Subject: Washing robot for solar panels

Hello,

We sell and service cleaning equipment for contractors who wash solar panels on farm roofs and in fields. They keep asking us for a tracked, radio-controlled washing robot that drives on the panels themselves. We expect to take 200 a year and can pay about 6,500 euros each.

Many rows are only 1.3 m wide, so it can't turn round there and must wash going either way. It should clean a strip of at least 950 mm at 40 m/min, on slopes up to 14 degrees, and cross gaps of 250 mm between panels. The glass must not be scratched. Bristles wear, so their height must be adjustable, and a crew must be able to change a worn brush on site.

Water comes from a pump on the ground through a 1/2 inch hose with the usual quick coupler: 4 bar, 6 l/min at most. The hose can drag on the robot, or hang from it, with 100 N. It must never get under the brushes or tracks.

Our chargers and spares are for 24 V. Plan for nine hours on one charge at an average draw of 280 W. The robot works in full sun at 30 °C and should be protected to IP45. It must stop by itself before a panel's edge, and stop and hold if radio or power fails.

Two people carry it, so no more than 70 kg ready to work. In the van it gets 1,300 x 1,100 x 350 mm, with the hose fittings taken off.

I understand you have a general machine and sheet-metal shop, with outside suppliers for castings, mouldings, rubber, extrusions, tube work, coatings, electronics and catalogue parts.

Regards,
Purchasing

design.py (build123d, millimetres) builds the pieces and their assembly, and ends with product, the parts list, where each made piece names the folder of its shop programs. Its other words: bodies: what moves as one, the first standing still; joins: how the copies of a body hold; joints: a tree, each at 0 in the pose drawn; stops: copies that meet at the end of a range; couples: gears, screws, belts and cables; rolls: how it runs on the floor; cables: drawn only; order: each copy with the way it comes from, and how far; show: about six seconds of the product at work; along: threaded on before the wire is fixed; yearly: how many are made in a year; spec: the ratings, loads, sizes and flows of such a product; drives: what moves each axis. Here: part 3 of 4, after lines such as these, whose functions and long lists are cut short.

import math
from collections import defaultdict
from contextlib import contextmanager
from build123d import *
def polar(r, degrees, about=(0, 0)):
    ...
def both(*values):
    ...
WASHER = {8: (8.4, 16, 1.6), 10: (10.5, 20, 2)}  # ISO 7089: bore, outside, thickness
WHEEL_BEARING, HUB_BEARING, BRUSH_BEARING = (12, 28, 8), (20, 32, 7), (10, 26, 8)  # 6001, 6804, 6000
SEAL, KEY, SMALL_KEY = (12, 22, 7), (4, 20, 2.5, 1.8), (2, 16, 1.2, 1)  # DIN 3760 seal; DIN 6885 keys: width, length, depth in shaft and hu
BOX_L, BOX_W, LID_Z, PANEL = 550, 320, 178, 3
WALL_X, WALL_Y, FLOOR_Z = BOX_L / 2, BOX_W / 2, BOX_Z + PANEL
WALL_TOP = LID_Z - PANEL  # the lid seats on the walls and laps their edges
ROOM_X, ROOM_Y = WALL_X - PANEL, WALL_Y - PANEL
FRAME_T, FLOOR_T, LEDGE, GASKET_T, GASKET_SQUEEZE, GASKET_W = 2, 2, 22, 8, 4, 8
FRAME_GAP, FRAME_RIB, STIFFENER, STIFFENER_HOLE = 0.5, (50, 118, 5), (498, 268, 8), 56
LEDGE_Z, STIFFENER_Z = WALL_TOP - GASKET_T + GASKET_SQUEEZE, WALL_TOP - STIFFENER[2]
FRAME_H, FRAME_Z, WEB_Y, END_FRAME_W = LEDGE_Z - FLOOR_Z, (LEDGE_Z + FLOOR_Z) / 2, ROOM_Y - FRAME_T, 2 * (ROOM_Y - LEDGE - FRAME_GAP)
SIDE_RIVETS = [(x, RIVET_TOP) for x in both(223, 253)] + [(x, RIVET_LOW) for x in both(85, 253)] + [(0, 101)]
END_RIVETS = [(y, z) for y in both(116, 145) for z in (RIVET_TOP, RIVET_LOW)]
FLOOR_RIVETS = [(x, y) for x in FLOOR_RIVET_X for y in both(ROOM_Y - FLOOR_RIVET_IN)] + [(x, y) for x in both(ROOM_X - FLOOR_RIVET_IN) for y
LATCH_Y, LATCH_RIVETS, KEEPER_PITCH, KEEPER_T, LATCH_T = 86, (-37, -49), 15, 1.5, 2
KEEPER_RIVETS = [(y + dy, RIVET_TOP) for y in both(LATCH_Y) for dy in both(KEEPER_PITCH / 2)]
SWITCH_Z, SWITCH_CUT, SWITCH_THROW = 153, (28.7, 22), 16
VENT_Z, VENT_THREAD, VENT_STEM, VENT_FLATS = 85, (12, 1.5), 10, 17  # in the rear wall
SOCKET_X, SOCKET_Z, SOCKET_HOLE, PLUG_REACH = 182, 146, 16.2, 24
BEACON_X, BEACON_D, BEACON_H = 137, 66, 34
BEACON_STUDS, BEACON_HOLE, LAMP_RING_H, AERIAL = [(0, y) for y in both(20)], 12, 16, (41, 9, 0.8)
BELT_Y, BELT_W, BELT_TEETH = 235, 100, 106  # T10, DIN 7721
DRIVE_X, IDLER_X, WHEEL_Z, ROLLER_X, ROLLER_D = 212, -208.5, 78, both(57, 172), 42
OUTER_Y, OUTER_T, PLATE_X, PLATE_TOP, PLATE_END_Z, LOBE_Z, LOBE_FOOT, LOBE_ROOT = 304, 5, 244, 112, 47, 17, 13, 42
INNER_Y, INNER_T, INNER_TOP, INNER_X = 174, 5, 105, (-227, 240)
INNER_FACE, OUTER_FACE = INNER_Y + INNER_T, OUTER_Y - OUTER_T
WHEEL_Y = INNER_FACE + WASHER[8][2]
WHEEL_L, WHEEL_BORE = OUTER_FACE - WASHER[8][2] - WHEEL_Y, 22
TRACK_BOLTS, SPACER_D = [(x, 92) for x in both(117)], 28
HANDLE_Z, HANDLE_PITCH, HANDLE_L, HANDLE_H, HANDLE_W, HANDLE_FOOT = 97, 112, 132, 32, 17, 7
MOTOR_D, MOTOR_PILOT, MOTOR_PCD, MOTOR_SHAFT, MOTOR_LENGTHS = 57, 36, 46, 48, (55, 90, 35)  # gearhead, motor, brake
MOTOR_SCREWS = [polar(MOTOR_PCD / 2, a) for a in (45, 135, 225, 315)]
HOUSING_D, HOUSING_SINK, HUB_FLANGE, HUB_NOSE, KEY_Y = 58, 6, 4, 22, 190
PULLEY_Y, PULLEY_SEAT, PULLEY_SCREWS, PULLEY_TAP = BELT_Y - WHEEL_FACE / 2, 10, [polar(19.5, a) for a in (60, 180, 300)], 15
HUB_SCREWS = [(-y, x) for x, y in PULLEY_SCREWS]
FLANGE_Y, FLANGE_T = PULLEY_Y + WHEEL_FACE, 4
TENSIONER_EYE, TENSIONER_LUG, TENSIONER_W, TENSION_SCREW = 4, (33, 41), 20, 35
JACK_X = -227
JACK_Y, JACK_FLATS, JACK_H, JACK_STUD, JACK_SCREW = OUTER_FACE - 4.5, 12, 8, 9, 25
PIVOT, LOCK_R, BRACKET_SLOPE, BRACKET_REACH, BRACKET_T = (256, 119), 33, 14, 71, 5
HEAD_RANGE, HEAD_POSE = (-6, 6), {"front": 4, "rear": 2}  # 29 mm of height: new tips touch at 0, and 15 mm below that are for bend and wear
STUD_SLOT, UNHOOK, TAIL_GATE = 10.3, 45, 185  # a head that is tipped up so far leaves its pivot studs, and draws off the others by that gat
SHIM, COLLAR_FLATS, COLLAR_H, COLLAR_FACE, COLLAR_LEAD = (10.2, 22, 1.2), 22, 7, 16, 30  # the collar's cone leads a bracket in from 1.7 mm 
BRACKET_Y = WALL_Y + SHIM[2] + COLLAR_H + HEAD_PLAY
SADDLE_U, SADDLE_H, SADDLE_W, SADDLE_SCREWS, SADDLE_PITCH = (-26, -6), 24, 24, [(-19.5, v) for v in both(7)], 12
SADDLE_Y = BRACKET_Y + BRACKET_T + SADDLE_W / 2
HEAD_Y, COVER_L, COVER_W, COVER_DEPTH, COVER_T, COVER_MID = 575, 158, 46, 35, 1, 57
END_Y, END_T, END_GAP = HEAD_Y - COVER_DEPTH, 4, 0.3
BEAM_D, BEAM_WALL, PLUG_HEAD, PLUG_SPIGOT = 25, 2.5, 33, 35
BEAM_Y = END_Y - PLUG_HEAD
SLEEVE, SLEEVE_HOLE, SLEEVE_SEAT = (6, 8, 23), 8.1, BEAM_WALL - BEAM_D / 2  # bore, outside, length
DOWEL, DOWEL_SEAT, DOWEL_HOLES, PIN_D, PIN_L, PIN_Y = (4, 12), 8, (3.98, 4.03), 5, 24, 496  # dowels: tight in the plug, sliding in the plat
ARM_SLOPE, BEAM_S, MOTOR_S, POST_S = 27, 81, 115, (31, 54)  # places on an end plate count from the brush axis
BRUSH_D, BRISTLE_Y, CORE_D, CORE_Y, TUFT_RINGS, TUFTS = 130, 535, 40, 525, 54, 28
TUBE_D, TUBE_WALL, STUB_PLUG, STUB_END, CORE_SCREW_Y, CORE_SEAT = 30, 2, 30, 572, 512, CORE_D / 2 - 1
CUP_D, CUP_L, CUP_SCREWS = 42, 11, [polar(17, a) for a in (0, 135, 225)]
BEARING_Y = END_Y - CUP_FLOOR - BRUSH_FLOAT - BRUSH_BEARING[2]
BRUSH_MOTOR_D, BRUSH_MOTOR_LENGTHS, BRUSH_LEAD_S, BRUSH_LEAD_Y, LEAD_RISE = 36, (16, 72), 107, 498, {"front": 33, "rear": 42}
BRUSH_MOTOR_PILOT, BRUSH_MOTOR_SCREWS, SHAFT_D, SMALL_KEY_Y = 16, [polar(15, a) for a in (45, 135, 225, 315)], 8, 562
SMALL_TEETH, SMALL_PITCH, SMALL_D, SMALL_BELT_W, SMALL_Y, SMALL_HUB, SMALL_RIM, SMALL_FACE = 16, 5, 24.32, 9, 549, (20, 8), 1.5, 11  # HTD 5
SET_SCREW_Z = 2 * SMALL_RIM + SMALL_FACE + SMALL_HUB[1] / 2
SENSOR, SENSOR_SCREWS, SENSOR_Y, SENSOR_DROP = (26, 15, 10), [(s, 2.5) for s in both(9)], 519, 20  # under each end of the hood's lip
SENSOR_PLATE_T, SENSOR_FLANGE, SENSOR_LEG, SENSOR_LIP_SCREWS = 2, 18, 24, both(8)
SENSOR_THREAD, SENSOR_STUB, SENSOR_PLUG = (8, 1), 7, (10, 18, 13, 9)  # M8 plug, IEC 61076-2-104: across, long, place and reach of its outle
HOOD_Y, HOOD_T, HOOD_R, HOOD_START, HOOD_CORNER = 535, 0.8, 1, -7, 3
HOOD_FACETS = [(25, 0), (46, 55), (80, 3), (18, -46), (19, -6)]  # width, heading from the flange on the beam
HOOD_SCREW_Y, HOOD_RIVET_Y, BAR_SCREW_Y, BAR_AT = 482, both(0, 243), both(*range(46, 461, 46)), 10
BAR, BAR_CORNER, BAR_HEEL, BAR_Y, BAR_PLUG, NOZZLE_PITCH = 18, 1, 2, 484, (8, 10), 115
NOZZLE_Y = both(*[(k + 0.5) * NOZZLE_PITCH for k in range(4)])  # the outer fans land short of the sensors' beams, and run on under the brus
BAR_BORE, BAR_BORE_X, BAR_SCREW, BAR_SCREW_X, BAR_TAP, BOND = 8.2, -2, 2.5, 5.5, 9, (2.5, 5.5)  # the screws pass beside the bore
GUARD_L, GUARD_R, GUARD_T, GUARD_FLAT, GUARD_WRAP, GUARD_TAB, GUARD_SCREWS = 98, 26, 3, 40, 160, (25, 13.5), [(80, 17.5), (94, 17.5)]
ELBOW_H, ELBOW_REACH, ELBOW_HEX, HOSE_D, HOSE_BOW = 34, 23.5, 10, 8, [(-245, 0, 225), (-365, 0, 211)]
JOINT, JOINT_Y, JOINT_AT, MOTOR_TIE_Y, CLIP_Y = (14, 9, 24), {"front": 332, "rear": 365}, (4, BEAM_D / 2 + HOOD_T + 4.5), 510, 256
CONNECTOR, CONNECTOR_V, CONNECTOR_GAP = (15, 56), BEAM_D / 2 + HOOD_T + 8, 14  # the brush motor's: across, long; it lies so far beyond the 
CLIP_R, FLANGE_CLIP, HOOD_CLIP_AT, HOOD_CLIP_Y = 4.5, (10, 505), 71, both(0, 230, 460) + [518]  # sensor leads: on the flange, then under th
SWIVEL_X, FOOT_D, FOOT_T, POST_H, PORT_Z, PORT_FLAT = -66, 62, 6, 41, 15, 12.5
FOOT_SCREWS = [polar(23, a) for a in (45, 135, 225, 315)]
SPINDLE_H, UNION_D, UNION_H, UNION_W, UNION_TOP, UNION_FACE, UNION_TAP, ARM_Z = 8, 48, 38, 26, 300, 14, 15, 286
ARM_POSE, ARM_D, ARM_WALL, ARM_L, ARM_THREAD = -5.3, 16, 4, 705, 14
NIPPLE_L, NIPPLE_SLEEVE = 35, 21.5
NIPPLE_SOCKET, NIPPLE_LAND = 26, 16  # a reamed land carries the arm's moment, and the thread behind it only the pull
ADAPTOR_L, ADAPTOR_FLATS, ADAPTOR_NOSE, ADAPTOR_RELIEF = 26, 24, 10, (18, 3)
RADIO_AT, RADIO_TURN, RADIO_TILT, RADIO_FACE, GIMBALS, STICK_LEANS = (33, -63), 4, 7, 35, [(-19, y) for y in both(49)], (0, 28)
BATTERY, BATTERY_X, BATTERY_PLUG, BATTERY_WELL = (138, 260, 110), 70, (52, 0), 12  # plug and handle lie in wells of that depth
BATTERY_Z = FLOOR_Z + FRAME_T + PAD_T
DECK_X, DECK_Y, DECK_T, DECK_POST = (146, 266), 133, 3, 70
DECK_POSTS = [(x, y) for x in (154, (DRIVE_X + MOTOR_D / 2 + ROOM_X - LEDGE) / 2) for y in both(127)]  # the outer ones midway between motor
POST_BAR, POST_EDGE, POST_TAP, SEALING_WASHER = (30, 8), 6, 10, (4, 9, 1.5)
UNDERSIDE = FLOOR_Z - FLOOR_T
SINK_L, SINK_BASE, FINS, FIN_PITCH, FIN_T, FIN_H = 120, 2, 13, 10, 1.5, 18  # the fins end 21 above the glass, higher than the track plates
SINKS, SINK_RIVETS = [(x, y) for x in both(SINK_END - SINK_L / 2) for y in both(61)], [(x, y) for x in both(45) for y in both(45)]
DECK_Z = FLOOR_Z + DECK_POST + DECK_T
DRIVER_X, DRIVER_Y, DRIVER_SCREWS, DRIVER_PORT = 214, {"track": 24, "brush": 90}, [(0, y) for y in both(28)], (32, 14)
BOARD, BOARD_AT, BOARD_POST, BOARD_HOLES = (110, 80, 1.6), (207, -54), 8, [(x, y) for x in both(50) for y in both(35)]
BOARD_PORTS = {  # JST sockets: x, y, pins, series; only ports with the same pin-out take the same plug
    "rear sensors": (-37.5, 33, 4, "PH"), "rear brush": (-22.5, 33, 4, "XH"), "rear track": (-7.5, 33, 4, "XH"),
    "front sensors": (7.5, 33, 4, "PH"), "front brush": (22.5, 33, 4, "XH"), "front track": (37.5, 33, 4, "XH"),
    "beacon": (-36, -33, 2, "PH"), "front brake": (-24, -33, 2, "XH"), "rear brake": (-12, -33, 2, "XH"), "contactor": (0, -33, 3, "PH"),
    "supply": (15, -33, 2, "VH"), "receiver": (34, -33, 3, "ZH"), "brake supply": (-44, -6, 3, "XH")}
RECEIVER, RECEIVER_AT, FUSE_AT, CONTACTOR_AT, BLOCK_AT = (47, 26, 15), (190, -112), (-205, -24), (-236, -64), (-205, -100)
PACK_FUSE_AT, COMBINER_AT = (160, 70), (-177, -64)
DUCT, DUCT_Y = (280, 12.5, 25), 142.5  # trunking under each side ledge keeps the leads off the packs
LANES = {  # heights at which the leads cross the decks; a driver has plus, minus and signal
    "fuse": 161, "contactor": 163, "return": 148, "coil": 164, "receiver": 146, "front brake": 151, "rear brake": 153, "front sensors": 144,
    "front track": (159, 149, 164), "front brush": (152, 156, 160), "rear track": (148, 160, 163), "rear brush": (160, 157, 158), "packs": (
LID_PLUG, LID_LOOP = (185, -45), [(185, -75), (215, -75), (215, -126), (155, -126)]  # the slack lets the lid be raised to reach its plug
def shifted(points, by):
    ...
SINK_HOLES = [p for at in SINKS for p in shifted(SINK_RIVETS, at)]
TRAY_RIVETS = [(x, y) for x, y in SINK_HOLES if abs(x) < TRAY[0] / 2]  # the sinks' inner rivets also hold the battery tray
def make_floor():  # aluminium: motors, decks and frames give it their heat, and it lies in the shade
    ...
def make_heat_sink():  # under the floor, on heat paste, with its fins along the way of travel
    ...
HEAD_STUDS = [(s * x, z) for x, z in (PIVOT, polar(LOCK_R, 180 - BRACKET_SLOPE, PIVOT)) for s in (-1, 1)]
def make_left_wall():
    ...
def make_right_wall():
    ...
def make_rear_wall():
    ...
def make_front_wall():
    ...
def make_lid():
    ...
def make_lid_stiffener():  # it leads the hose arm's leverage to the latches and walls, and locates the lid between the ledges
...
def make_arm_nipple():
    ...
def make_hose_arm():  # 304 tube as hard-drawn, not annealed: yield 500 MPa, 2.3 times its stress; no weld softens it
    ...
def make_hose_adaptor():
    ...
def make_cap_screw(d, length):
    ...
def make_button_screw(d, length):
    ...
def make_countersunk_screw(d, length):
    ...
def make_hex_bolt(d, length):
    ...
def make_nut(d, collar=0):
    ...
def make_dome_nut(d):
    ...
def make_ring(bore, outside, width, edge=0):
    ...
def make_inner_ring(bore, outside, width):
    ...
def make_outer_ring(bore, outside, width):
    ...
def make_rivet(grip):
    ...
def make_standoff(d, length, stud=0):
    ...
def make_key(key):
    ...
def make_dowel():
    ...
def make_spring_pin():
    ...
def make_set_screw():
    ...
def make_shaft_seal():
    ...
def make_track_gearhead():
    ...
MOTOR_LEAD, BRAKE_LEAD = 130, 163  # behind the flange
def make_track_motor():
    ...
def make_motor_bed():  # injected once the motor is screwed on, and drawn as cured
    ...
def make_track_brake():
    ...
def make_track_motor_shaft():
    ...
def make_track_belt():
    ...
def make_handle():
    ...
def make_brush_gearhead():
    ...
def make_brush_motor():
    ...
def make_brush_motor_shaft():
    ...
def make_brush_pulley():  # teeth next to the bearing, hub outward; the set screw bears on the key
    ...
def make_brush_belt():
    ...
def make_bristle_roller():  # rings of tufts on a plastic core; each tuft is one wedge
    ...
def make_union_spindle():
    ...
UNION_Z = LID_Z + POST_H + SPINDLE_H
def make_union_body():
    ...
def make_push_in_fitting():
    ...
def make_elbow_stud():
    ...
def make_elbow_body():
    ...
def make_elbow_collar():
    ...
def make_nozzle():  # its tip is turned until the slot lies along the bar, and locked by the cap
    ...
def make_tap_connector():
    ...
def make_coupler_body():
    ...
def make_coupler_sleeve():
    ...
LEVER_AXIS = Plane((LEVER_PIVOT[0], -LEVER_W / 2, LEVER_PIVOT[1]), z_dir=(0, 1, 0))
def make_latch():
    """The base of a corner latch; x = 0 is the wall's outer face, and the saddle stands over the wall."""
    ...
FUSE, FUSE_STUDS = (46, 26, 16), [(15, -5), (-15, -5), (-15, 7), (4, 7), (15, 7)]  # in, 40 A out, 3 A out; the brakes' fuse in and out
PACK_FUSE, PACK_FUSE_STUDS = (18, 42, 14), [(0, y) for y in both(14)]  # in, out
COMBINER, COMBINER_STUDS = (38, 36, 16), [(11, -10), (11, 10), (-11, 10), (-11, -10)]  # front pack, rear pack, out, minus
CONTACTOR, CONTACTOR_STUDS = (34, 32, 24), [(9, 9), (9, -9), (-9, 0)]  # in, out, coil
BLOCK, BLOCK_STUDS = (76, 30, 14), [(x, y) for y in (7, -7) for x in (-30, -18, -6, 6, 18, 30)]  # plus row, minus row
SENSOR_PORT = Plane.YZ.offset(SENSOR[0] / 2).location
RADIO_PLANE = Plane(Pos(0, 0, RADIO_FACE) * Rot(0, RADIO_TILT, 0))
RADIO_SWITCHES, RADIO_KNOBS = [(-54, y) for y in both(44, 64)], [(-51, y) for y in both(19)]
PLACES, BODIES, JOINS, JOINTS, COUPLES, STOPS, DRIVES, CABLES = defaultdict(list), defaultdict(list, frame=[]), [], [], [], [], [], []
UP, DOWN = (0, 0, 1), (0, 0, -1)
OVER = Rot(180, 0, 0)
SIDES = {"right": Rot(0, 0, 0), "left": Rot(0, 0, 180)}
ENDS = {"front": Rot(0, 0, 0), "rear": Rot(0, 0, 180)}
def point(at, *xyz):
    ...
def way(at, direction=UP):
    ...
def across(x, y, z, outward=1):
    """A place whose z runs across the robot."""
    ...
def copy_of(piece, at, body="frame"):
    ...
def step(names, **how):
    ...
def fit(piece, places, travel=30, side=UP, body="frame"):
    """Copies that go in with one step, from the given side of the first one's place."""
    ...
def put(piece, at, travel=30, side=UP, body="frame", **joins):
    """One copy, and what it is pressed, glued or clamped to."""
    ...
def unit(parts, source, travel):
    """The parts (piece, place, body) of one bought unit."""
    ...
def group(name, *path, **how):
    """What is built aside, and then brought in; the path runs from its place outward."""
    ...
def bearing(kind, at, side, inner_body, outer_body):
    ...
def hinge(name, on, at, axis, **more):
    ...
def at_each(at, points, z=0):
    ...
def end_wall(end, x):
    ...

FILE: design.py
# Panels, wall bolts, seal housings, swivel foot and beacon are bedded in sealant, which is drawn only at the frame's corners
# Screws in tapped metal, plain nuts and the axles' dome nuts take thread locker, and water threads a sealant; neither is drawn
def build_box():
    put("Floor", Pos(0, 0, UNDERSIDE))
    fit("Heat sink", [Pos(x, y, UNDERSIDE) * OVER for x, y in SINKS])
    fit("Floor rivet", [Pos(*p, FLOOR_Z) for p in SINK_HOLES if p not in TRAY_RIVETS])
    for side, turn in SIDES.items():
        with group(f"{side} frame", [0, 0, 30]):
            frame = put("Side frame", turn * across(0, ROOM_Y, 0, -1))
            for x, z in TRACK_BOLTS:
                put("Frame rib", turn * across(x, WEB_Y, z, -1), weld=frame)  # TIG, short seams near its ends
    for end in ENDS:
        put("End frame", end_wall(end, -ROOM_X), 140, (0, 1, 0))
    tray_ = put("Battery tray", Pos(0, 0, FLOOR_Z), 140)
    fit("Floor rivet", [Pos(x, y, UNDERSIDE) * OVER for x, y in FLOOR_RIVETS])
    fit("Tray rivet", [Pos(x, y, FLOOR_Z + FRAME_T) for x, y in TRAY_RIVETS], 140)
    put("Battery pad", Pos(0, 0, FLOOR_Z + FRAME_T), 140, glue=tray_)
    for x in both(BATTERY_X):
        step([copy_of("Battery strap", Pos(x, 0, FLOOR_Z))], in_place="threaded")  # it lies open until its pack is in
    for end in ENDS:
        put(f"{end.title()} wall", end_wall(end, ROOM_X))
        fit("Panel rivet", at_each(end_wall(end, WALL_X), END_RIVETS))
        fit("Latch keeper", [ENDS[end] * Pos(WALL_X, y, LID_Z) for y in both(LATCH_Y)], 30, (1, 0, 0))
        fit("Keeper rivet", at_each(end_wall(end, WALL_X + KEEPER_T), KEEPER_RIVETS))
    for side, turn in SIDES.items():
        put(f"{side.title()} wall", turn * across(0, WALL_Y, 0, -1), 30, DOWN)
        fit("Panel rivet", [turn * across(x, WALL_Y, z) for x, z in SIDE_RIVETS])
        for s in (-1, 1):
            step([copy_of("Head stud", turn * across(x, WEB_Y, z, -1)) for x, z in HEAD_STUDS if s * x > 0], path=[way(turn, (0, -60, 0)), way(turn, (-40 * s, 0, 0)), [0, 0, 90]])
        fit("Stud shim", [turn * across(x, WALL_Y, z) for x, z in HEAD_STUDS])
        fit("Stud collar", [turn * across(x, WALL_Y + SHIM[2], z) for x, z in HEAD_STUDS])
    put("Vent", end_wall("rear", WALL_X) * Pos(0, VENT_Z))
    put("Vent nut", end_wall("rear", ROOM_X) * Pos(0, VENT_Z) * OVER)


def build_wheel(piece, name, at):
    """An idler or road roller with its axle, bearings and spacing washers."""
    shaft, seat = ("Idler axle", IDLER_SEAT) if piece == "Idler" else ("Wheel axle", WHEEL_L - SEAT_L)
    with group(name, way(at, (0, 0, 140))):
        wheel = put(piece, at, body=name)
        axle = copy_of(shaft, at)
        for z, side in ((0, DOWN), (seat, UP)):
            inner, outer = bearing("Wheel", at * Pos(0, 0, z), side, "frame", name)
            JOINS.extend([[inner, axle, "press"], [outer, wheel, "press"]])
            if side == DOWN:
                step([axle], travel=150, **{"from": way(at)})
        put("Washer M8", at * OVER)
        put("Washer M8", at * Pos(0, 0, WHEEL_L))
    hinge(name, "frame", at * Pos(0, 0, WHEEL_L / 2), (0, 1, 0))
    return wheel

def build_track(side):
    turn, drive = SIDES[side], f"{side} track"

    def axis(y):
        return turn * across(DRIVE_X, y, WHEEL_Z)

    def dome_nuts(axles):
        fit("Washer M8", [turn * across(x, OUTER_Y, z) for x, z in axles])
        fit("Dome nut M8", [turn * across(x, OUTER_Y + WASHER[8][2], z) for x, z in axles])

    motor = [copy_of(f"Track {part}", axis(WEB_Y)) for part in ("gearhead", "motor", "brake")] + [copy_of("Track motor shaft", axis(WEB_Y), drive)]
    step(motor, path=[way(turn, (0, -75, 0)), [0, 0, 140]])
    with group(f"{side} seal", way(turn, (0, 60, 0))):
        housing = put("Seal housing", axis(ROOM_Y))
        put("Shaft seal", axis(ROOM_Y + SEAL_AT), press=housing)
    fit("Cap screw M4x20", at_each(axis(INNER_Y - HOUSING_SINK), MOTOR_SCREWS))
    bed = copy_of("Motor bed", turn * Pos(DRIVE_X, WEB_Y - MOTOR_LENGTHS[0], FLOOR_Z))
    step([bed], in_place="poured")
    JOINS.extend([bed, other, "glue"] for other in ("Floor-1", motor[1]))
    put("Key", axis(KEY_Y) * Plane((SEAL[0] / 2 - KEY[2], 0, 0), UP, (1, 0, 0)).location, 15, body=drive)
    for x, z in TRACK_BOLTS:
        put("Track spacer", turn * across(x, WALL_Y, z))
    with group(f"{side} wheel set", way(turn, (0, 60, 0))):
        put("Inner track plate", turn * across(0, INNER_FACE, 0, -1))
        wheels = {name: build_wheel(piece, name, turn * across(x, WHEEL_Y, z))
                  for piece, name, (x, z) in [("Idler", f"{side} idler", (IDLER_X, WHEEL_Z))] + [("Road roller", f"{side} roller {k + 1}", p) for k, p in enumerate(ROLLERS)]}
        eye = turn * across(IDLER_X, INNER_Y, WHEEL_Z) * Rot(0, 0, 180)
        put("Tensioner", eye, 30, DOWN)
        fit("Lock nut M8", [turn * across(x, INNER_Y, z, -1) for x, z in ROLLERS] + [eye * Pos(0, 0, -TENSIONER_EYE) * OVER])
        pull = eye * Plane((0, 0, INNER_T / 2), z_dir=(1, 0, 0)).location
        with group(f"{side} tension screw", way(pull, (0, 0, 30))):
            put("Tension screw", pull * Pos(0, 0, IDLER_X - INNER_X[0] + TENSION_SCREW))
            put("Nut M4", pull * Pos(0, 0, TENSIONER_LUG[1]), 30, DOWN)
    fit("Track bolt", [turn * across(x, INNER_FACE, z) for x, z in TRACK_BOLTS], 150)
    fit("Lock nut M10", [turn * across(x, WEB_Y - FRAME_RIB[2], z, -1) for x, z in TRACK_BOLTS])
    with group(f"{side} drive wheel", way(turn, (0, 140, 0))):
        pulley = put("Drive pulley", axis(PULLEY_Y) * Rot(0, 0, 90), body=drive)
        hub = put("Drive hub", axis(PULLEY_Y), 40, DOWN, drive)
        fit("Hub screw", [at * OVER for at in at_each(axis(PULLEY_Y - HUB_FLANGE), HUB_SCREWS)], body=drive)
        inner, _ = bearing("Hub", axis(INNER_FACE - HUB_BEARING[2]), DOWN, drive, "frame")
        JOINS.append([inner, hub, "press"])
        _, outer = bearing("Wheel", axis(STUB_Y), UP, "frame", drive)
        JOINS.append([outer, pulley, "press"])
    belt = copy_of("Track belt", turn * across(0, BELT_Y + BELT_W / 2, 0, -1))
    # Endless, it slides on from the side: both outer flanges are off, and the idler, 14 mm in, gives 22 mm of slack where the rib needs 18
    step([belt], in_place="wound")
    for flange, body in ((axis(FLANGE_Y) * Rot(0, 0, 90), drive), (turn * across(IDLER_X, FLANGE_Y, WHEEL_Z), f"{side} idler")):
        put("Pulley flange", flange, 40, body=body)
        fit("Hub screw", at_each(flange, PULLEY_SCREWS, FLANGE_T), body=body)
    with group(f"{side} outer plate", way(turn, (0, 40, 0))):
        put("Outer track plate", turn * across(0, OUTER_Y, 0, -1))
        put("Handle", turn * across(0, OUTER_Y, HANDLE_Z))
        fit("Handle screw", [turn * across(x, OUTER_Y + HANDLE_FOOT, HANDLE_Z) for x in both(HANDLE_PITCH / 2)], 50)
        fit("Lock nut M6", [turn * across(x, OUTER_FACE, HANDLE_Z, -1) for x in both(HANDLE_PITCH / 2)])
        put("Jack post", turn * across(JACK_X, OUTER_FACE, WHEEL_Z, -1) * Rot(0, 0, 90))
        put("Nut M4", turn * across(JACK_X, OUTER_Y, WHEEL_Z))
        put("Stub axle", axis(STUB_Y) * Rot(0, 0, 90), 30, DOWN)
        dome_nuts([(DRIVE_X, WHEEL_Z)])
    dome_nuts(ROLLERS)  # while the belt is still slack, so that the stub takes its share of the tension
    put("Jack screw", turn * Plane((JACK_X - JACK_FLATS / 2, JACK_Y, WHEEL_Z), z_dir=(-1, 0, 0)).location, 40)  # turned evenly with the tension screw, it keeps the idler square
    dome_nuts([(IDLER_X, WHEEL_Z)])
    hinge(drive, "frame", axis(BELT_Y), (0, 1, 0))
    COUPLES.extend({"follows": name, "drive": drive, "between": [wheel, pulley], "belt": belt} for name, wheel in wheels.items())
    DRIVES.append({"joint": drive, "by": [motor[0], motor[-1]], "rated": 4.7, "peak": 11.7, "speed": 1600, "brake": True})  # 0.48 N m at 8 A, x 11 x 0.9; 48 m/min


def head_frames(end):
    """Places on a head, each with x away from the box and y up: its pivot, its beam, and its brush with x toward the motor."""
    pivot = ENDS[end] * across(PIVOT[0], 0, PIVOT[1], -1) * Rot(0, 0, HEAD_POSE[end] - BRACKET_SLOPE)
    beam = pivot * Pos(BRACKET_REACH, 0)
    return pivot, beam, beam * Rot(0, 0, BRACKET_SLOPE - ARM_SLOPE) * Pos(BEAM_S, 0) * Rot(0, 180, 0)


def on_facet(k, along, above):
    """A place on one of the hood's facets, about the beam's axis, with y away from the brush."""
    return Location((*HOOD_LINE[k], 0), HOOD_FACETS[k][1]) * Pos(along, above)


LEAD_WAY = on_facet(2, HOOD_CLIP_AT, -HOOD_T / 2 - CLIP_R)  # the sensor leads cross the head here, 10 clear of the bristles


def sensor_places(s):
    """Plate, sensor and plug at one end of a hood, about the beam's axis; the plug's outlet points to the leads' way."""
    plate = LIP * Pos(-SENSOR_FLANGE / 2, s * SENSOR_Y, -HOOD_T) * OVER
    sensor = plate * SENSOR_SEAT * Pos(0, 0, SENSOR[2] / 2) * Rot(0, 90 + 90 * s, 0)
    port = Plane(sensor * SENSOR_PORT)
    return plate, sensor, Plane(port.origin, (LEAD_WAY * Pos(0, 0, port.origin.Z)).position - port.origin, port.z_dir).location


def build_head(end):
    head, brush, rotor = f"{end} head", f"{end} brush", f"{end} brush motor"
    pivot, beam_at, arm = head_frames(end)
    driven, spun = 1 if end == "front" else -1, arm * Rot(0, 0, -90)  # the roller stands with its screws down

    def outward(at, s, y):
        return at * Pos(0, 0, s * y) * (Pos() if s > 0 else OVER)

    def on_plate(s, points, y=END_Y + END_T):
        return [outward(arm * Pos(*p), s, y) for p in points]

    def hook_move(start, to):
        return way(pivot * Rot(0, 0, UNHOOK), (start[0] - to[0], start[1] - to[1], 0))

    stud, gate = lock_stud(HEAD_POSE[end]), lock_stud(HEAD_RANGE[1])
    with group(head, hook_move(stud, gate), hook_move(gate, polar(25, TAIL_GATE, gate)), [0, 0, 150], turn={"at": point(pivot, *stud, 0), "axis": way(pivot), "angle": UNHOOK}):
        beam = put("Head beam", beam_at, body=head)
        for s in (-1, 1):
            plug = put("Beam plug", beam_at * Rot(0, 90 - 90 * s, 0) * Pos(0, 0, BEAM_Y), 40, body=head, glue=beam)
            put("Spring pin", beam_at * Plane((0, 0, s * PIN_Y), z_dir=(0, 1, 0)).location, body=head, press=plug)
            JOINS.extend([dowel, plug, "press"] for dowel in fit("Dowel", on_plate(-s, PLUG_DOWELS, END_Y - DOWEL_SEAT), body=head))
            put("Beam saddle", beam_at * Pos(0, 0, s * SADDLE_Y), 30, (-1, 0, 0), head)
        seats = [beam_at * Plane((SLEEVE_SEAT, 0, z), z_dir=(1, 0, 0)).location for z in BEAM_BOLTS]
        fit("Beam sleeve", seats, body=head)
        fit("Beam screw", [at * Pos(0, 0, SLEEVE[2]) for at in seats], 45, body=head)
        brackets = []
        for s in (-1, 1):
            brackets.append(put("Head bracket", pivot * Pos(0, 0, s * (BRACKET_Y + BRACKET_T / 2) - BRACKET_T / 2), 40, (*polar(1, 210), 0), head))
            fit("Cap screw M5x16", [outward(beam_at * Pos(*p), s, BRACKET_Y) * OVER for p in SADDLE_SCREWS], body=head)
        bonds = [put("Hood bond", beam_at * Rot(0, a, 0), 30, (0, 1, 0), head, glue=beam) for a in (0, 180)]  # laid on wet, drawn as cured
        with group(f"{end} hood", way(beam_at, (0, 40, 0))):
            with group(f"{end} spray bar", way(beam_at * LIP, (0, 0, -30))):
                lip = beam_at * LIP
                bar = put("Spray bar", lip * Pos(0, 0, -HOOD_T - BAR / 2), body=head)
                for s in (-1, 1):
                    put("Spray bar plug", lip * Pos(BAR_BORE_X, s * (BAR_Y - BAR_PLUG[1] / 2), -HOOD_T - BAR / 2), 20, (0, s, 0), head, weld=bar)  # TIG
                fit("Nozzle", [lip * Pos(0, y, -HOOD_T - BAR / 2) * NOZZLE_SEAT for y in NOZZLE_Y], body=head)
            hood = put("Hood", beam_at, 40, (0, 1, 0), head)
            fit("Lip screw", [lip * Pos(BAR_SCREW_X, y) for y in BAR_SCREW_Y], body=head)
            for s, side in zip((1, -1), SIDES):
                plate, sensor, socket = (beam_at * at for at in sensor_places(s))
                with group(f"{end} {side} sensor", way(lip, (0, 50 * s, 0))):
                    put("Sensor plate", plate, body=head)
                    put("Edge sensor", sensor, 30, (0, -1, 0), head)
                    fit("Button screw M3x14", at_each(plate * SENSOR_SEAT, SENSOR_SCREWS, SENSOR[2]), body=head)
                    put("Sensor plug", socket, body=head)
                fit("Lip screw", [lip * Pos(BAR_SCREW_X, s * SENSOR_Y + y) for y in SENSOR_LIP_SCREWS], body=head)
            for y in HOOD_CLIP_Y:
                put("Cable clip", beam_at * LEAD_WAY * Pos(0, 0, -driven * y) * OVER, 30, (0, 1, 0), head, glue=hood)
            elbow = lip * Rot(0, 0, 180)
            collar = elbow * Plane((ELBOW_REACH - 3, 0, ELBOW_H), z_dir=(1, 0, 0)).location
            unit([("Elbow stud", elbow, head), ("Elbow body", elbow, head), ("Elbow collar", collar, head)], way(lip), 40)
        top = [beam_at * Plane((0, BEAM_D / 2 + HOOD_T, z), z_dir=(0, 1, 0)).location for z in both(HOOD_SCREW_Y) + HOOD_RIVET_Y]
        fit("Button screw M4x10", top[:2], body=head)
        fit("Beam rivet", top[2:], body=head)
        JOINS.extend([bond, hood, "glue"] for bond in bonds)
        put("Cable clip", beam_at * Pos(FLANGE_CLIP[0], JOINT_AT[1], -driven * FLANGE_CLIP[1]), 30, (0, 1, 0), head, glue=hood)

        def end_plate(s):
            piece = "Drive end plate" if s == driven else "Idle end plate"
            with group(f"{end} {piece.lower()}", way(arm, (0, 0, 50 * s))):
                put(piece, arm * Pos(0, 0, s * (END_Y + END_T / 2) - END_T / 2), body=head)
                put("Bearing cup", outward(arm, s, END_Y - CUP_L), 30, DOWN, head)
                fit("Cap screw M4x12", on_plate(s, CUP_SCREWS), body=head)
                fit("Cover post", on_plate(s, END_TAPS), body=head)
            fit("Cap screw M4x12", on_plate(s, PLUG_SCREWS), body=head)

        end_plate(driven)
        with group(f"{end} brush shaft", way(arm, (0, 0, -50 * driven)), way(beam_at, (20, -150, 0))):
            tube = put("Brush tube", spun, body=brush)
            for s in (-1, 1):
                stub = put("Brush stub", outward(spun, s, CORE_Y), 45, body=brush, glue=tube)
                inner, _ = bearing("Brush", outward(arm, s, BEARING_Y), UP, brush, head)
                JOINS.append([inner, stub, "press"])
        # The roller wears. With the idle cover, the idle plate and its own two screws off, it slides away over the bearing; shaft and drive stay
        put("Bristle roller", spun, 2 * HEAD_Y, (0, 0, -driven), brush)
        fit("Cap screw M5x16", [spun * Plane((CORE_SEAT, 0, y), z_dir=(1, 0, 0)).location for y in both(CORE_SCREW_Y)], 70, body=brush)
        end_plate(-driven)
        motor_at, = on_plate(driven, [(MOTOR_S, 0)], END_Y)
        gearhead, can, shaft = unit([("Brush gearhead", motor_at, head), ("Brush motor", motor_at, head), ("Brush motor shaft", motor_at, rotor)], way(motor_at, DOWN), 40)
        fit("Button screw M3x8", on_plate(driven, shifted(BRUSH_MOTOR_SCREWS, (MOTOR_S, 0))), body=head)
        tie = copy_of("Motor tie", motor_at * Pos(0, 0, MOTOR_TIE_Y - END_Y) * Rot(0, 0, 90 - 90 * driven), head)
        step([tie], in_place="tied")
        JOINS.append([tie, can, "tie"])
        if end == "front":
            step([copy_of("Motor guard", arm * Pos(0, 0, END_Y), head)], path=[way(arm, (0, 6, 0)), way(arm, (80, 0, 0))])
            fit("Button screw M3x6", on_plate(driven, GUARD_SCREWS), body=head)
        pulleys = []
        for at, body in ((motor_at * Pos(0, 0, SMALL_Y - END_Y), rotor), (outward(spun, driven, SMALL_Y), brush)):
            put("Pulley key", at * Plane((SHAFT_D / 2 - SMALL_KEY[2], 0, SMALL_KEY_Y - SMALL_Y), UP, (1, 0, 0)).location, 10, body=body)
            pulleys.append(put("Brush pulley", at, body=body))
            put("Set screw", at * Plane((SHAFT_D / 2 - SMALL_KEY[2] + SMALL_KEY[0] + 5, 0, SET_SCREW_Z), z_dir=(1, 0, 0)).location, 7, body=body)
        belt = copy_of("Brush belt", outward(arm, driven, SMALL_Y + SMALL_RIM + (SMALL_FACE - SMALL_BELT_W) / 2), head)
        step([belt], in_place="wound")
        for s in (-1, 1):
            put("Right end cover" if s > 0 else "Left end cover", outward(arm, s, HEAD_Y) * OVER, 45, DOWN, head)
            fit("Cap screw M4x8", on_plate(s, END_TAPS, HEAD_Y), body=head)
        for piece, at, y in ((f"{end.title()} lead joint", JOINT_AT, JOINT_Y[end]), ("Cable clip", JOINT_AT, CLIP_Y),
                             ("Motor connector", (JOINT_AT[0], CONNECTOR_V), JOINT_Y[end] + CONNECTOR_GAP + (JOINT[2] + CONNECTOR[1]) / 2)):
            put(piece, beam_at * Pos(*at, -driven * y), 30, (0, 1, 0), head, glue=hood)
    for s in (-1, 1):
        studs = [ENDS[end] * across(x, -s * (BRACKET_Y + BRACKET_T), z, -s) for x, z in HEAD_STUDS if x > 0]
        washers = fit("Washer M10", studs, 12)
        fit("Dome nut M10", [at * Pos(0, 0, WASHER[10][2]) for at in studs], 12)
    hinge(head, "frame", pivot, way(pivot), range=[a - HEAD_POSE[end] for a in HEAD_RANGE], holds_by=[washers[1], brackets[1]])
    lock = min(range(len(PLACES["Head stud"])), key=lambda k: math.dist(point(PLACES["Head stud"][k]), point(studs[1])))
    STOPS.extend({"joint": head, "at": a - HEAD_POSE[end], "between": [brackets[1], f"Head stud-{lock + 1}"]} for a in HEAD_RANGE)
    hinge(brush, head, arm, (0, 1, 0))
    hinge(rotor, head, motor_at, (0, 1, 0))
    COUPLES.append({"follows": brush, "drive": rotor, "between": pulleys[::-1], "belt": belt})
    DRIVES.append({"joint": rotor, "by": [gearhead, shaft], "rated": 2, "peak": 4, "speed": 1920})  # 0.135 N m x 19 x 0.8; 320 rpm


def on_deck(x, y, z=0):
    return Pos(x, y, DECK_Z + z)


def build_electrics():
    for k, turn in enumerate(SIDES.values()):
        duct = copy_of("Cable duct", turn * Pos(0, DUCT_Y, LEDGE_Z - FRAME_T))
        step([duct], path=[way(turn, (0, -25, 0)), [0, 0, 60]])
        JOINS.append([duct, f"Side frame-{k + 1}", "glue"])
    for x in both(SOCKET_X):
        step([copy_of("Head socket", across(x, WEB_Y, SOCKET_Z, -1))], path=[[0, -40, 0], [0, 0, 60]])
        put("Socket nut", across(x, WALL_Y, SOCKET_Z))
        put("Head plug", across(x, WALL_Y, SOCKET_Z) * Rot(0, 0, 0 if x > 0 else 180))
    for end, turn in ENDS.items():
        fit("Deck post", [turn * Pos(x, y, FLOOR_Z) * Rot(0, 0, math.copysign(90, y)) for x, y in DECK_POSTS], 140)
        fit("Sealing washer", [at * OVER for at in at_each(turn, DECK_POSTS, UNDERSIDE)])
        fit("Button screw M4x10", [at * OVER for at in at_each(turn, DECK_POSTS, UNDERSIDE - SEALING_WASHER[2])])
        inward = way(turn, (-20, 0, 0))
        with group(f"{end} deck", [0, 0, 1], inward, [0, 0, 90]):
            plate = put(f"{end.title()} deck", on_deck(0, 0, -DECK_T))
            for piece, at, _ in deck_units(end):
                put(piece, on_deck(*at))
            screws = deck_taps(end)
            if end == "front":
                screws, posts = screws[:-4], screws[-4:]
                fit("Board post", [on_deck(*p) for p in posts])
                put("Controller board", on_deck(*BOARD_AT, BOARD_POST))
                fit("Button screw M3x6", [on_deck(*p, BOARD_POST + BOARD[2]) for p in posts])
                put("Receiver", on_deck(*RECEIVER_AT), glue=plate)  # double-sided foam tape
            fit("Button screw M3x6", [on_deck(*p, 3) for p in screws], 40)
        fit("Button screw M4x10", at_each(turn, DECK_POSTS, DECK_Z), 90)
    switch = end_wall("front", WALL_X) * Pos(0, SWITCH_Z)
    housing, rocker, _ = unit([("Switch housing", switch, "frame"), ("Switch rocker", switch, "power switch"), ("Switch boot", switch, "frame")], way(switch), 35)
    hinge("power switch", "frame", switch * Pos(0, 0, 1), UP, range=[0, SWITCH_THROW], holds_by=[rocker, housing])
    JOINS.append([housing, "Front wall-1", "snap"])
    for k, end in enumerate(("rear", "front")):
        at = ENDS[end] * Pos(BATTERY_X, 0, BATTERY_Z)
        battery = put("Battery", at, 140)
        put("Battery plug", at * Pos(*BATTERY_PLUG, BATTERY[2] - BATTERY_WELL), 40, press=battery)  # held by its sprung contacts, and pulled by hand
        JOINS.extend([f"Battery strap-{k + 1}", other, "tie"] for other in ("Battery tray-1", battery))  # closed by hook and loop, not knotted


RADIO = Pos(*RADIO_AT, LID_Z) * Rot(0, 0, RADIO_TURN)
UNION = Pos(SWIVEL_X, 0, UNION_Z) * Rot(0, 0, ARM_POSE)
INLET = UNION * Plane((UNION_FACE, 0, ARM_Z - UNION_Z), z_dir=(1, 0, 0)).location
ARM = INLET * Pos(0, 0, NIPPLE_L - NIPPLE_SOCKET)
OUTLET = Plane((SWIVEL_X - PORT_FLAT, 0, LID_Z + PORT_Z), (0, 1, 0), (-1, 0, 0)).location
COUPLER = ARM * Pos(0, 0, ARM_L - ARM_THREAD + ADAPTOR_L + 14)


def build_lid():
    for k, at in enumerate(PLACES["Side frame"]):
        for x, a in ((ROOM_X, 0), (-ROOM_X, 90)):
            seal = copy_of("Corner seal", at * Pos(x, LEDGE_Z) * Rot(0, 0, a))
            step([seal], in_place="poured")
            JOINS.append([seal, f"Side frame-{k + 1}", "glue"])
    gasket = put("Lid gasket", Pos(0, 0, LEDGE_Z))
    JOINS.extend([gasket, f"{kind} frame-{k}", "glue"] for kind in ("Side", "End") for k in (1, 2))
    with group("lid", [0, 0, 40]):
        lid = put("Lid", Pos(0, 0, WALL_TOP))
        stiffener = put("Lid stiffener", Pos(0, 0, STIFFENER_Z), 30, DOWN, glue=lid)
        put("Lid connector", across(*LID_PLUG, STIFFENER_Z - JOINT[1] / 2), 30, (0, 1, 0), glue=stiffener)
        foot, beacon = Pos(SWIVEL_X, 0, LID_Z), Pos(BEACON_X, 0, LID_Z)
        put("Swivel foot", foot)
        fit("Foot screw", [at * OVER for at in at_each(foot, FOOT_SCREWS, -PANEL - STIFFENER[2])])  # round heads toward the batteries
        fit("Lock nut M5", at_each(foot, FOOT_SCREWS, FOOT_T), 50)
        put("Push-in fitting", OUTLET)
        with group("beacon", [0, 0, 30]):
            base = put("Beacon base", beacon)
            put("Aerial", beacon * Pos(0, 0, LAMP_RING_H), glue=base)
            put("Beacon lens", beacon)
        fit("Nut M4", [at * OVER for at in at_each(beacon, BEACON_STUDS, -PANEL)])
        for at in PLACES["Latch keeper"]:
            put("Latch", at)
            fit("Latch rivet", [at * Pos(x, 0, LATCH_T) for x in LATCH_RIVETS])
    for k, at in enumerate(PLACES["Latch keeper"]):
        step([copy_of("Latch lever", at)], path=[way(at, (4, 0, 0)), [0, 0, 30]])
        put("Latch pin", at * LEVER_AXIS.location, press=f"Latch-{k + 1}")
    unit([("Union spindle", foot * Pos(0, 0, POST_H), "frame"), ("Union body", UNION, "hose swivel")], UP, 30)
    put("Arm nipple", INLET, body="hose swivel")
    put("Hose arm", ARM, 40, body="hose swivel")
    put("Hose adaptor", ARM * Pos(0, 0, ARM_L - ARM_THREAD), body="hose swivel")
    tap = put("Tap connector", COUPLER * Pos(0, 0, -14), body="hose swivel")
    coupler, _ = unit([("Coupler body", COUPLER, "hose swivel"), ("Coupler sleeve", COUPLER, "hose swivel")], way(ARM), 40)
    JOINS.append([coupler, tap, "snap"])
    hinge("hose swivel", "frame", UNION, UP)
    face = RADIO * RADIO_PLANE.location
    case, *_ = unit([("Transmitter case", RADIO), ("Transmitter panel", face), ("Transmitter screen", face * Pos(42, 0, 0.5)),
                     *[("Transmitter stick", at * Rot(0, lean, 0)) for at, lean in zip(at_each(face, GIMBALS, -7), STICK_LEANS)],
                     *[("Transmitter switch", at) for at in at_each(face, RADIO_SWITCHES)], ("Transmitter knobs", face)], UP, 20)
    JOINS.append([case, lid, "rests"])


build_box()
for unit_side in SIDES:
    build_track(unit_side)
build_electrics()
for head_end in ENDS:
    build_head(head_end)
build_lid()

# ================================================================ cables and hose
# Rails: 24 V from two packs, 45 A each, each through a 40 A fuse of its own to the combiner. That draws on the fuller pack, and lets
#   5 A at most flow into either: enough for braking downhill, and no surge when a full pack is plugged in beside a flat one.
#   Power rail: 40 A fuse, contactor, distribution block (6 mm2), 26 A at rated load, and thin-wall 4 mm2 to each driver.
#   Brake rail: from the distribution block through a 3 A fuse to the board, 0.6 A; the board measures it.
#   Control rail: 3 A fuse, rocker switch, controller board, 0.4 A. 5 V, 0.5 A: the board's converter.
# Stop: the rocker switch or loss of radio drops the contactor. That, or a blown fuse, cuts all four drivers and closes both brakes.
# Edge: the board stops the tracks, and lets them run only away from it. To cross a gap, with the hose led from behind, a key held on the
#   transmitter lets them creep on at 0.05 m/s, for 250 mm at most. The sensors look down 475 mm from the robot's middle, 80 ahead of
#   the brush and 303 ahead of the first roller. Only an echo from 45 to 110 mm counts as glass; a broken lead counts as an edge.
#   The board's tilt sensor allows 0.8 m/s up to 5 degrees downhill, 0.3 up to 10 and 0.15 beyond, and stops the robot over 16.
#   With 100 N of hose pulling ahead, friction 0.5 and 50 ms of delay it stands after 145 mm on the level, and after 187, 51 and 41 mm
#   down 5, 10 and 15 degrees: all rollers stay on the glass, and on the steep panels the brush too, which props it against a hanging hose.
# Heat: motors (through their beds) and drivers (through decks and posts) cool into the finned floor; released brakes are held at half voltage.
#   In full sun at 30 C, with dry fins, the air in a dark box would settle at 45 C in a breeze and 52 C in a calm, and white paint keeps it lower; at rated load in the shade at 42 to 47 C.
#   A thermistor on the board slows the drives when it reaches 50 C, and stops them at 55 C.
# Track motors (8 A, 20 A peak) and their Hall sensors: one driver each; 6 mm cable up through the deck's notch.
# Brush motors (5 A, 10 A peak) and their Hall sensors: one driver each; wall socket, 7 mm head cable, whose cores pass the lead joint unbroken,
#   motor connector (3 x 15 A), 5 mm lead.
# Brakes (0.3 A each), contactor coil and beacon: a low-side switch each on the board, two-core leads.
# Drivers' speed, direction and pulse lines, and the receiver: the board's ports of those names. Beacon and aerial part at the lid's connector.
# Edge sensors: M8 plugs, leads under the hood and round its end to the lead joint, then head cable, wall socket and the board's sensor ports.
RED, BLACK, GREY = "red rubber", "black rubber", "grey rubber"


def cable(d, finish, *corners, body="frame", bend=4):
    """A cable along straight runs whose corners are rounded; a body's name among the corners holds for those that follow."""
    run = []
    for corner in corners:
        if isinstance(corner, str):
            body = corner
        else:
            run.append((body, Vector(*corner)))
    legs = [b[1] - a[1] for a, b in zip(run, run[1:])]
    wanted = [0] + [bend * d * math.tan(math.radians(a.get_angle(b)) / 2) for a, b in zip(legs, legs[1:])] + [0]
    room = [min(1, (leg.length - 0.5) / (a + b or 1)) for leg, a, b in zip(legs, wanted, wanted[1:])]
    through = [(*run[0], legs[0])]
    for k, (body, at) in enumerate(run[1:-1]):
        cut = wanted[k + 1] * min(room[k:k + 2])
        through += [(body, at - legs[k].normalized() * cut, legs[k]), (body, at + legs[k + 1].normalized() * cut, legs[k + 1])]
    through.append((*run[-1], legs[-1]))
    CABLES.append({"d": d, "finish": finish, "through": [[on, [round(v, 2) for v in at], [round(v, 4) for v in leg.normalized()]] for on, at, leg in through]})


def hop(d, finish, start, end, z, *via):
    """From one terminal up to a height, across, and down to another."""
    cable(d, finish, start, *[(*p[:2], z) for p in (start, *via, end)], end)


def terminals(at, studs, size):
    return [(x, y, DECK_Z + size[2] + 3) for x, y in shifted(studs, at)]


def ducted(side, column):
    """From the rear deck to the front one, through the inner (-1) or outer (1) half of a duct."""
    return [(x, side * (DUCT_Y + 2.5 * column)) for x in both(DECK_X[0] + 14)]

def wire_box():
    port = {name: (BOARD_AT[0] + x, BOARD_AT[1] + y, DECK_Z + BOARD_POST + BOARD[2]) for name, (x, y, *_) in BOARD_PORTS.items()}
    fuse_in, fuse_power, fuse_control, brakes_in, brakes_out = terminals(FUSE_AT, FUSE_STUDS, FUSE)
    contactor_in, contactor_out, coil = terminals(CONTACTOR_AT, CONTACTOR_STUDS, CONTACTOR)
    block = terminals(BLOCK_AT, BLOCK_STUDS, BLOCK)
    plus, minus = block[:6], block[6:]
    *pack_in, combined, combiner_minus = terminals(COMBINER_AT, COMBINER_STUDS, COMBINER)
    for k, s in enumerate((1, -1)):
        x, z, (low, high) = s * (BATTERY_X + BATTERY_PLUG[0] + 11), BATTERY_Z + BATTERY[2] - BATTERY_WELL + 5.5, LANES["packs"]
        before, behind = terminals((s * PACK_FUSE_AT[0], PACK_FUSE_AT[1]), PACK_FUSE_STUDS, PACK_FUSE)
        via = ducted(1, 1)[::-1] if s > 0 else []
        cable(5, RED, (x, 5, z), (before[0], 5, z), (*before[:2], z), before)
        hop(5, RED, behind, pack_in[k], low if s > 0 else high, *via)
        cable(5, BLACK, (x, -5, z), (s * (DECK_X[0] + 7), -5, z), *[(*p[:2], high) for p in (*via, minus[4 + k])], minus[4 + k])
    hop(2, BLACK, combiner_minus, minus[4], LANES["return"])
    hop(5, RED, combined, fuse_in, LANES["packs"][0])
    hop(3.5, RED, plus[5], brakes_in, LANES["brake supply"])
    hop(2, RED, brakes_out, port["brake supply"], LANES["brake supply"], *ducted(-1, -1))
    hop(5, RED, fuse_power, contactor_in, LANES["fuse"])
    hop(5, RED, contactor_out, plus[0], LANES["contactor"])
    feed, back = [(WALL_X - 25, y, SWITCH_Z) for y in (5, -5)]
    for start, tab, via in ((fuse_control, feed, ducted(1, -1)), (port["supply"], back, [])):
        cable(2, RED, start, *[(*p[:2], SWITCH_Z) for p in (start, *via, (port["supply"][0], tab[1]))], tab)
    hop(2, BLACK, minus[0], (port["supply"][0] + 2.5, *port["supply"][1:]), LANES["return"], *ducted(-1, 1))
    hop(2.5, GREY, coil, port["contactor"], LANES["coil"], *ducted(-1, -1))
    hop(2.5, GREY, (RECEIVER_AT[0] + 18, RECEIVER_AT[1], DECK_Z + RECEIVER[2]), port["receiver"], LANES["receiver"])
    for d, start, y, z in ((1.5, (RECEIVER_AT[0] - 21, RECEIVER_AT[1], DECK_Z + RECEIVER[2]), -2, LAMP_RING_H), (2.5, port["beacon"], 4.5, 14)):  # the aerial's coaxial lead, and the beacon's
        lane, (x, middle) = STIFFENER_Z - JOINT[1] / 2, shifted([LID_PLUG], (-y, 0))[0]
        cable(d, GREY, start, *[(*p[:2], lane) for p in (start, *shifted(LID_LOOP[::-1], (-y, y)), (x, middle - JOINT[2] / 2))])
        cable(d, GREY, (x, middle + JOINT[2] / 2, lane), (x, -y, lane), (BEACON_X, -y, lane), (BEACON_X, -y, LID_Z + z))
    for (end, turn), s in zip(ENDS.items(), (1, -1)):
        inner, outer, z = s * (DRIVER_X - DRIVER_PORT[0]), s * (DRIVER_X + DRIVER_PORT[0]), DECK_Z + DRIVER_PORT[1]
        for k, (kind, y) in enumerate(DRIVER_Y.items()):
            stud, name = 2 + s + k, f"{end} {kind}"
            hop(3.5, RED, plus[stud], (outer, y + 18, z), LANES[name][0], *(ducted(-1, 2 * k - 1) if s > 0 else []))
            hop(3.5, BLACK, minus[stud - 1], (outer, y + 10, z), LANES[name][1], *(ducted(-1, 2 * k - 1) if s > 0 else []))
            hop(3, GREY, (outer, y - 4, z), port[name], LANES[name][2], *([] if s > 0 else ducted(1, -1)))
        lead = [point(turn, DRIVE_X - MOTOR_D / 2 - 4, WEB_Y - MOTOR_LEAD, WHEEL_Z)] + [point(turn, DECK_X[0] + 5, 14, v) for v in (WHEEL_Z, z + 22)]
        cable(6, BLACK, *lead, *[(inner, DRIVER_Y["track"] + 16, v) for v in (z + 22, z)])
        lane, to = LANES[f"{end} brake"], port[f"{end} brake"]
        lead = [point(turn, DRIVE_X - MOTOR_D / 2, WEB_Y - BRAKE_LEAD, WHEEL_Z)] + [point(turn, DECK_X[0] + 12, WEB_Y - BRAKE_LEAD, v) for v in (WHEEL_Z, lane)]
        cable(2.5, GREY, *lead, *[(*p, lane) for p in ducted(-1, 1) if s < 0], (*to[:2], lane), to)
        y, lane, to = DRIVER_Y["brush"] + 16, LANES[f"{end} sensors"], port[f"{end} sensors"]
        cable(5, BLACK, (inner + 2 * s, y, z), (inner + 2 * s, y, SOCKET_Z + 2), (s * (SOCKET_X + 2), WEB_Y - 4, SOCKET_Z + 2))
        x = s * (SOCKET_X - 3)
        via = [(DECK_X[0] + 18, 100), (DECK_X[0] + 18, 0)] if s > 0 else [*ducted(1, -1), (DECK_X[0] + 10, 0)]
        cable(3, GREY, (x, WEB_Y - 4, SOCKET_Z), (x, DECK_Y - 7, SOCKET_Z), *[(*p[:2], lane) for p in (*via, to)], to)


def wire_head(end):
    head, driven = f"{end} head", 1 if end == "front" else -1
    _, beam, arm = head_frames(end)
    (u, v), near, far = JOINT_AT, JOINT_Y[end] - JOINT[2] / 2, JOINT_Y[end] + JOINT[2] / 2

    def on_beam(u, v, y):
        return point(beam, u, v, -driven * y)

    def on_arm(s, v, y):
        return point(arm, s, v, driven * y)

    y = WALL_Y + PLUG_REACH
    cable(7, BLACK, (driven * (SOCKET_X + 22), y, SOCKET_Z), (driven * PIVOT[0], y, SOCKET_Z), (driven * 280, 200, 131), head, on_beam(u, v, 208), on_beam(u, v, near))
    s, rise, skin = BRUSH_LEAD_S, LEAD_RISE[end], math.sqrt(BRUSH_MOTOR_D ** 2 / 4 - (MOTOR_S - BRUSH_LEAD_S) ** 2)
    beyond = far + CONNECTOR_GAP + CONNECTOR[1]
    cable(5, BLACK, on_beam(u - 1, v + 1.5, far), on_beam(u, CONNECTOR_V, far + CONNECTOR_GAP), body=head)
    cable(5, BLACK, on_beam(u, CONNECTOR_V, beyond), on_beam(u, CONNECTOR_V, beyond + 7), on_arm(BEAM_S, rise, beyond + 26),
          on_arm(s, rise + 3, BRUSH_LEAD_Y), on_arm(s, skin, BRUSH_LEAD_Y), body=head)
    for side in (-1, 1):  # edge sensors; under the hood
        plug, apart, edge = beam * sensor_places(side * driven)[2] * Pos(SENSOR_PLUG[3], 0, SENSOR_PLUG[2]), -1.3 * side, HOOD_Y + 2
        outlet = abs(plug.position.Y)
        rim = [on_facet(1, 22, 2 + apart), on_facet(2, 0, apart), on_facet(2, 50, apart - 2), LEAD_WAY * Pos(0, apart)]
        cable(2.5, BLACK, on_beam(u + 4.5, v + apart, far), on_beam(u + 10, v + apart, far + 14), on_beam(u + 10, v + apart, beyond),
              *[on_beam(FLANGE_CLIP[0], v + apart, y) for y in (FLANGE_CLIP[1] - 15, edge)], *[point(beam * at, 0, 0, -driven * edge) for at in rim],
              point(beam * rim[-1], 0, 0, -driven * side * outlet), point(plug), body=head, bend=3)


def lay_hose():
    """8 x 5 polyurethane, to the rear head. The front head's elbow is open: it takes a longer hose when that head leads."""
    elbow = head_frames("rear")[1] * LIP
    cable(HOSE_D, "#e3e7ea plastic", point(OUTLET, 0, 0, 3), point(OUTLET, 0, 0, 55), *HOSE_BOW, "rear head", point(elbow, -45, 0, ELBOW_H), point(elbow, -6, 0, ELBOW_H), bend=25)


wire_box()
for head_end in ENDS:
    wire_head(head_end)
lay_hose()


def placed(piece, shape):
    return [at * shape for at in PLACES[piece]]


if __name__ == "__main__":
    assembly = Compound(children=[
        *placed("Floor", make_floor()),  # Floor
        *placed("Left wall", make_left_wall()),  # Left wall
        *placed("Right wall", make_right_wall()),  # Right wall
        *placed("Front wall", make_front_wall()),  # Front wall
        *placed("Rear wall", make_rear_wall()),  # Rear wall
        *placed("Lid", make_lid()),  # Lid
        *placed("Lid stiffener", make_lid_stiffener()),  # Lid stiffener
        *placed("Side frame", make_side_frame()),  # Side frame
        *placed("Frame rib", make_frame_rib()),  # Frame rib
        *placed("End frame", make_end_frame()),  # End frame
        *placed("Lid gasket", make_lid_gasket()),  # Lid gasket
        *placed("Battery tray", make_battery_tray()),  # Battery tray
        *placed("Battery pad", make_battery_pad()),  # Battery pad
        *placed("Front deck", make_front_deck()),  # Front deck
        *placed("Rear deck", make_rear_deck()),  # Rear deck
        *placed("Controller board", make_controller_board()),  # Controller board
        *placed("Outer track plate", make_outer_track_plate()),  # Outer track plate
        *placed("Inner track plate", make_inner_track_plate()),  # Inner track plate
        *placed("Track spacer", make_track_spacer()),  # Track spacer
        *placed("Road roller", make_road_roller()),  # Road roller
        *placed("Idler", make_idler()),  # Idler
        *placed("Wheel axle", make_wheel_axle()),  # Wheel axle
        *placed("Idler axle", make_idler_axle()),  # Idler axle
        *placed("Stub axle", make_stub_axle()),  # Stub axle
        *placed("Drive pulley", make_drive_pulley()),  # Drive pulley
        *placed("Pulley flange", make_pulley_flange()),  # Pulley flange
        *placed("Drive hub", make_drive_hub()),  # Drive hub
        *placed("Seal housing", make_seal_housing()),  # Seal housing
        *placed("Tensioner", make_tensioner()),  # Tensioner
        *placed("Jack post", make_jack_post()),  # Jack post
        *placed("Head bracket", make_head_bracket()),  # Head bracket
        *placed("Sensor plate", make_sensor_plate()),  # Sensor plate
        *placed("Beam saddle", make_beam_saddle()),  # Beam saddle
        *placed("Head beam", make_head_beam()),  # Head beam
        *placed("Beam sleeve", make_beam_sleeve()),  # Beam sleeve
        *placed("Beam plug", make_beam_plug()),  # Beam plug
        *placed("Idle end plate", make_idle_end_plate()),  # Idle end plate
        *placed("Drive end plate", make_drive_end_plate()),  # Drive end plate
        *placed("Left end cover", make_left_end_cover()),  # Left end cover
        *placed("Right end cover", make_right_end_cover()),  # Right end cover
        *placed("Bearing cup", make_bearing_cup()),  # Bearing cup
        *placed("Brush stub", make_brush_stub()),  # Brush stub
        *placed("Brush tube", make_brush_tube()),  # Brush tube
        *placed("Hood", make_hood()),  # Hood
        *placed("Spray bar", make_spray_bar()),  # Spray bar
        *placed("Spray bar plug", make_spray_bar_plug()),  # Spray bar plug
        *placed("Motor guard", make_motor_guard()),  # Motor guard
        *placed("Swivel foot", make_swivel_foot()),  # Swivel foot
        *placed("Arm nipple", make_arm_nipple()),  # Arm nipple
        *placed("Hose arm", make_hose_arm()),  # Hose arm
        *placed("Hose adaptor", make_hose_adaptor()),  # Hose adaptor
        *placed("Heat sink", make_heat_sink()),  # Heat sink
        *placed("Stud collar", make_stud_collar()),  # Stud collar
        *placed("Deck post", make_deck_post()),  # Deck post
        *placed("Cap screw M4x8", make_cap_screw(4, 8)),  # Cap screw M4x8
        *placed("Cap screw M4x12", make_cap_screw(4, 12)),  # Cap screw M4x12
        *placed("Cap screw M4x20", make_cap_screw(4, 20)),  # Cap screw M4x20
        *placed("Cap screw M5x16", make_cap_screw(5, 16)),  # Cap screw M5x16
        *placed("Button screw M3x6", make_button_screw(3, 6)),  # Button screw M3x6
        *placed("Button screw M3x8", make_button_screw(3, 8)),  # Button screw M3x8
        *placed("Button screw M3x14", make_button_screw(3, 14)),  # Button screw M3x14
        *placed("Button screw M4x10", make_button_screw(4, 10)),  # Button screw M4x10
        *placed("Lip screw", make_button_screw(BAR_SCREW, 6)),  # Lip screw
        *placed("Beam screw", make_button_screw(5, 35)),  # Beam screw
        *placed("Foot screw", make_button_screw(5, 25)),  # Foot screw
        *placed("Tension screw", make_hex_bolt(4, TENSION_SCREW)),  # Tension screw
        *placed("Jack screw", make_cap_screw(4, JACK_SCREW)),  # Jack screw
        *placed("Handle screw", make_cap_screw(6, 20)),  # Handle screw
        *placed("Hub screw", make_countersunk_screw(4, 16)),  # Hub screw
        *placed("Set screw", make_set_screw()),  # Set screw
        *placed("Head stud", make_hex_bolt(10, 30)),  # Head stud
        *placed("Track bolt", make_hex_bolt(10, 45)),  # Track bolt
        *placed("Nut M4", make_nut(4)),  # Nut M4
        *placed("Lock nut M5", make_nut(5, 1.5)),  # Lock nut M5
        *placed("Lock nut M6", make_nut(6, 1.8)),  # Lock nut M6
        *placed("Lock nut M8", make_nut(8, 2.4)),  # Lock nut M8
        *placed("Lock nut M10", make_nut(10, 3)),  # Lock nut M10
        *placed("Dome nut M8", make_dome_nut(8)),  # Dome nut M8
        *placed("Dome nut M10", make_dome_nut(10)),  # Dome nut M10
        *placed("Washer M8", make_ring(*WASHER[8])),  # Washer M8
        *placed("Washer M10", make_ring(*WASHER[10])),  # Washer M10
        *placed("Stud shim", make_ring(*SHIM)),  # Stud shim
        *placed("Sealing washer", make_ring(*SEALING_WASHER)),  # Sealing washer
        *placed("Wheel bearing inner ring", make_inner_ring(*WHEEL_BEARING)),  # Wheel bearing inner ring
        *placed("Wheel bearing outer ring", make_outer_ring(*WHEEL_BEARING)),  # Wheel bearing outer ring
        *placed("Hub bearing inner ring", make_inner_ring(*HUB_BEARING)),  # Hub bearing inner ring
        *placed("Hub bearing outer ring", make_outer_ring(*HUB_BEARING)),  # Hub bearing outer ring
        *placed("Brush bearing inner ring", make_inner_ring(*BRUSH_BEARING)),  # Brush bearing inner ring
        *placed("Brush bearing outer ring", make_outer_ring(*BRUSH_BEARING)),  # Brush bearing outer ring
        *placed("Panel rivet", make_rivet(PANEL + FRAME_T)),  # Panel rivet
        *placed("Floor rivet", make_rivet(FLOOR_T + FRAME_T)),  # Floor rivet
        *placed("Tray rivet", make_rivet(FRAME_T + FLOOR_T + SINK_BASE)),  # Tray rivet
        *placed("Keeper rivet", make_rivet(KEEPER_T + PANEL + FRAME_T)),  # Keeper rivet
        *placed("Latch rivet", make_rivet(LATCH_T + PANEL + STIFFENER[2])),  # Latch rivet
        *placed("Beam rivet", make_rivet(HOOD_T + BEAM_WALL + 0.35)),  # Beam rivet
        *placed("Board post", make_standoff(3, BOARD_POST, 4)),  # Board post
        *placed("Cover post", make_standoff(4, 30, 6)),  # Cover post
        *placed("Key", make_key(KEY)),  # Key
        *placed("Pulley key", make_key(SMALL_KEY)),  # Pulley key
        *placed("Dowel", make_dowel()),  # Dowel
        *placed("Spring pin", make_spring_pin()),  # Spring pin
        *placed("Shaft seal", make_shaft_seal()),  # Shaft seal
        *placed("Track gearhead", make_track_gearhead()),  # Track gearhead
        *placed("Track motor", make_track_motor()),  # Track motor
        *placed("Track brake", make_track_brake()),  # Track brake
        *placed("Track motor shaft", make_track_motor_shaft()),  # Track motor shaft
        *placed("Motor bed", make_motor_bed()),  # Motor bed
        *placed("Track belt", make_track_belt()),  # Track belt
        *placed("Handle", make_handle()),  # Handle
        *placed("Brush gearhead", make_brush_gearhead()),  # Brush gearhead
        *placed("Brush motor", make_brush_motor()),  # Brush motor
        *placed("Brush motor shaft", make_brush_motor_shaft()),  # Brush motor shaft
        *placed("Brush pulley", make_brush_pulley()),  # Brush pulley
        *placed("Brush belt", make_brush_belt()),  # Brush belt
        *placed("Bristle roller", make_bristle_roller()),  # Bristle roller
        *placed("Union spindle", make_union_spindle()),  # Union spindle
        *placed("Union body", make_union_body()),  # Union body
        *placed("Push-in fitting", make_push_in_fitting()),  # Push-in fitting
        *placed("Elbow stud", make_elbow_stud()),  # Elbow stud
        *placed("Elbow body", make_elbow_body()),  # Elbow body
        *placed("Elbow collar", make_elbow_collar()),  # Elbow collar
        *placed("Nozzle", make_nozzle()),  # Nozzle
        *placed("Tap connector", make_tap_connector()),  # Tap connector
        *placed("Coupler body", make_coupler_body()),  # Coupler body
        *placed("Coupler sleeve", make_coupler_sleeve()),  # Coupler sleeve
        *placed("Latch", make_latch()),  # Latch
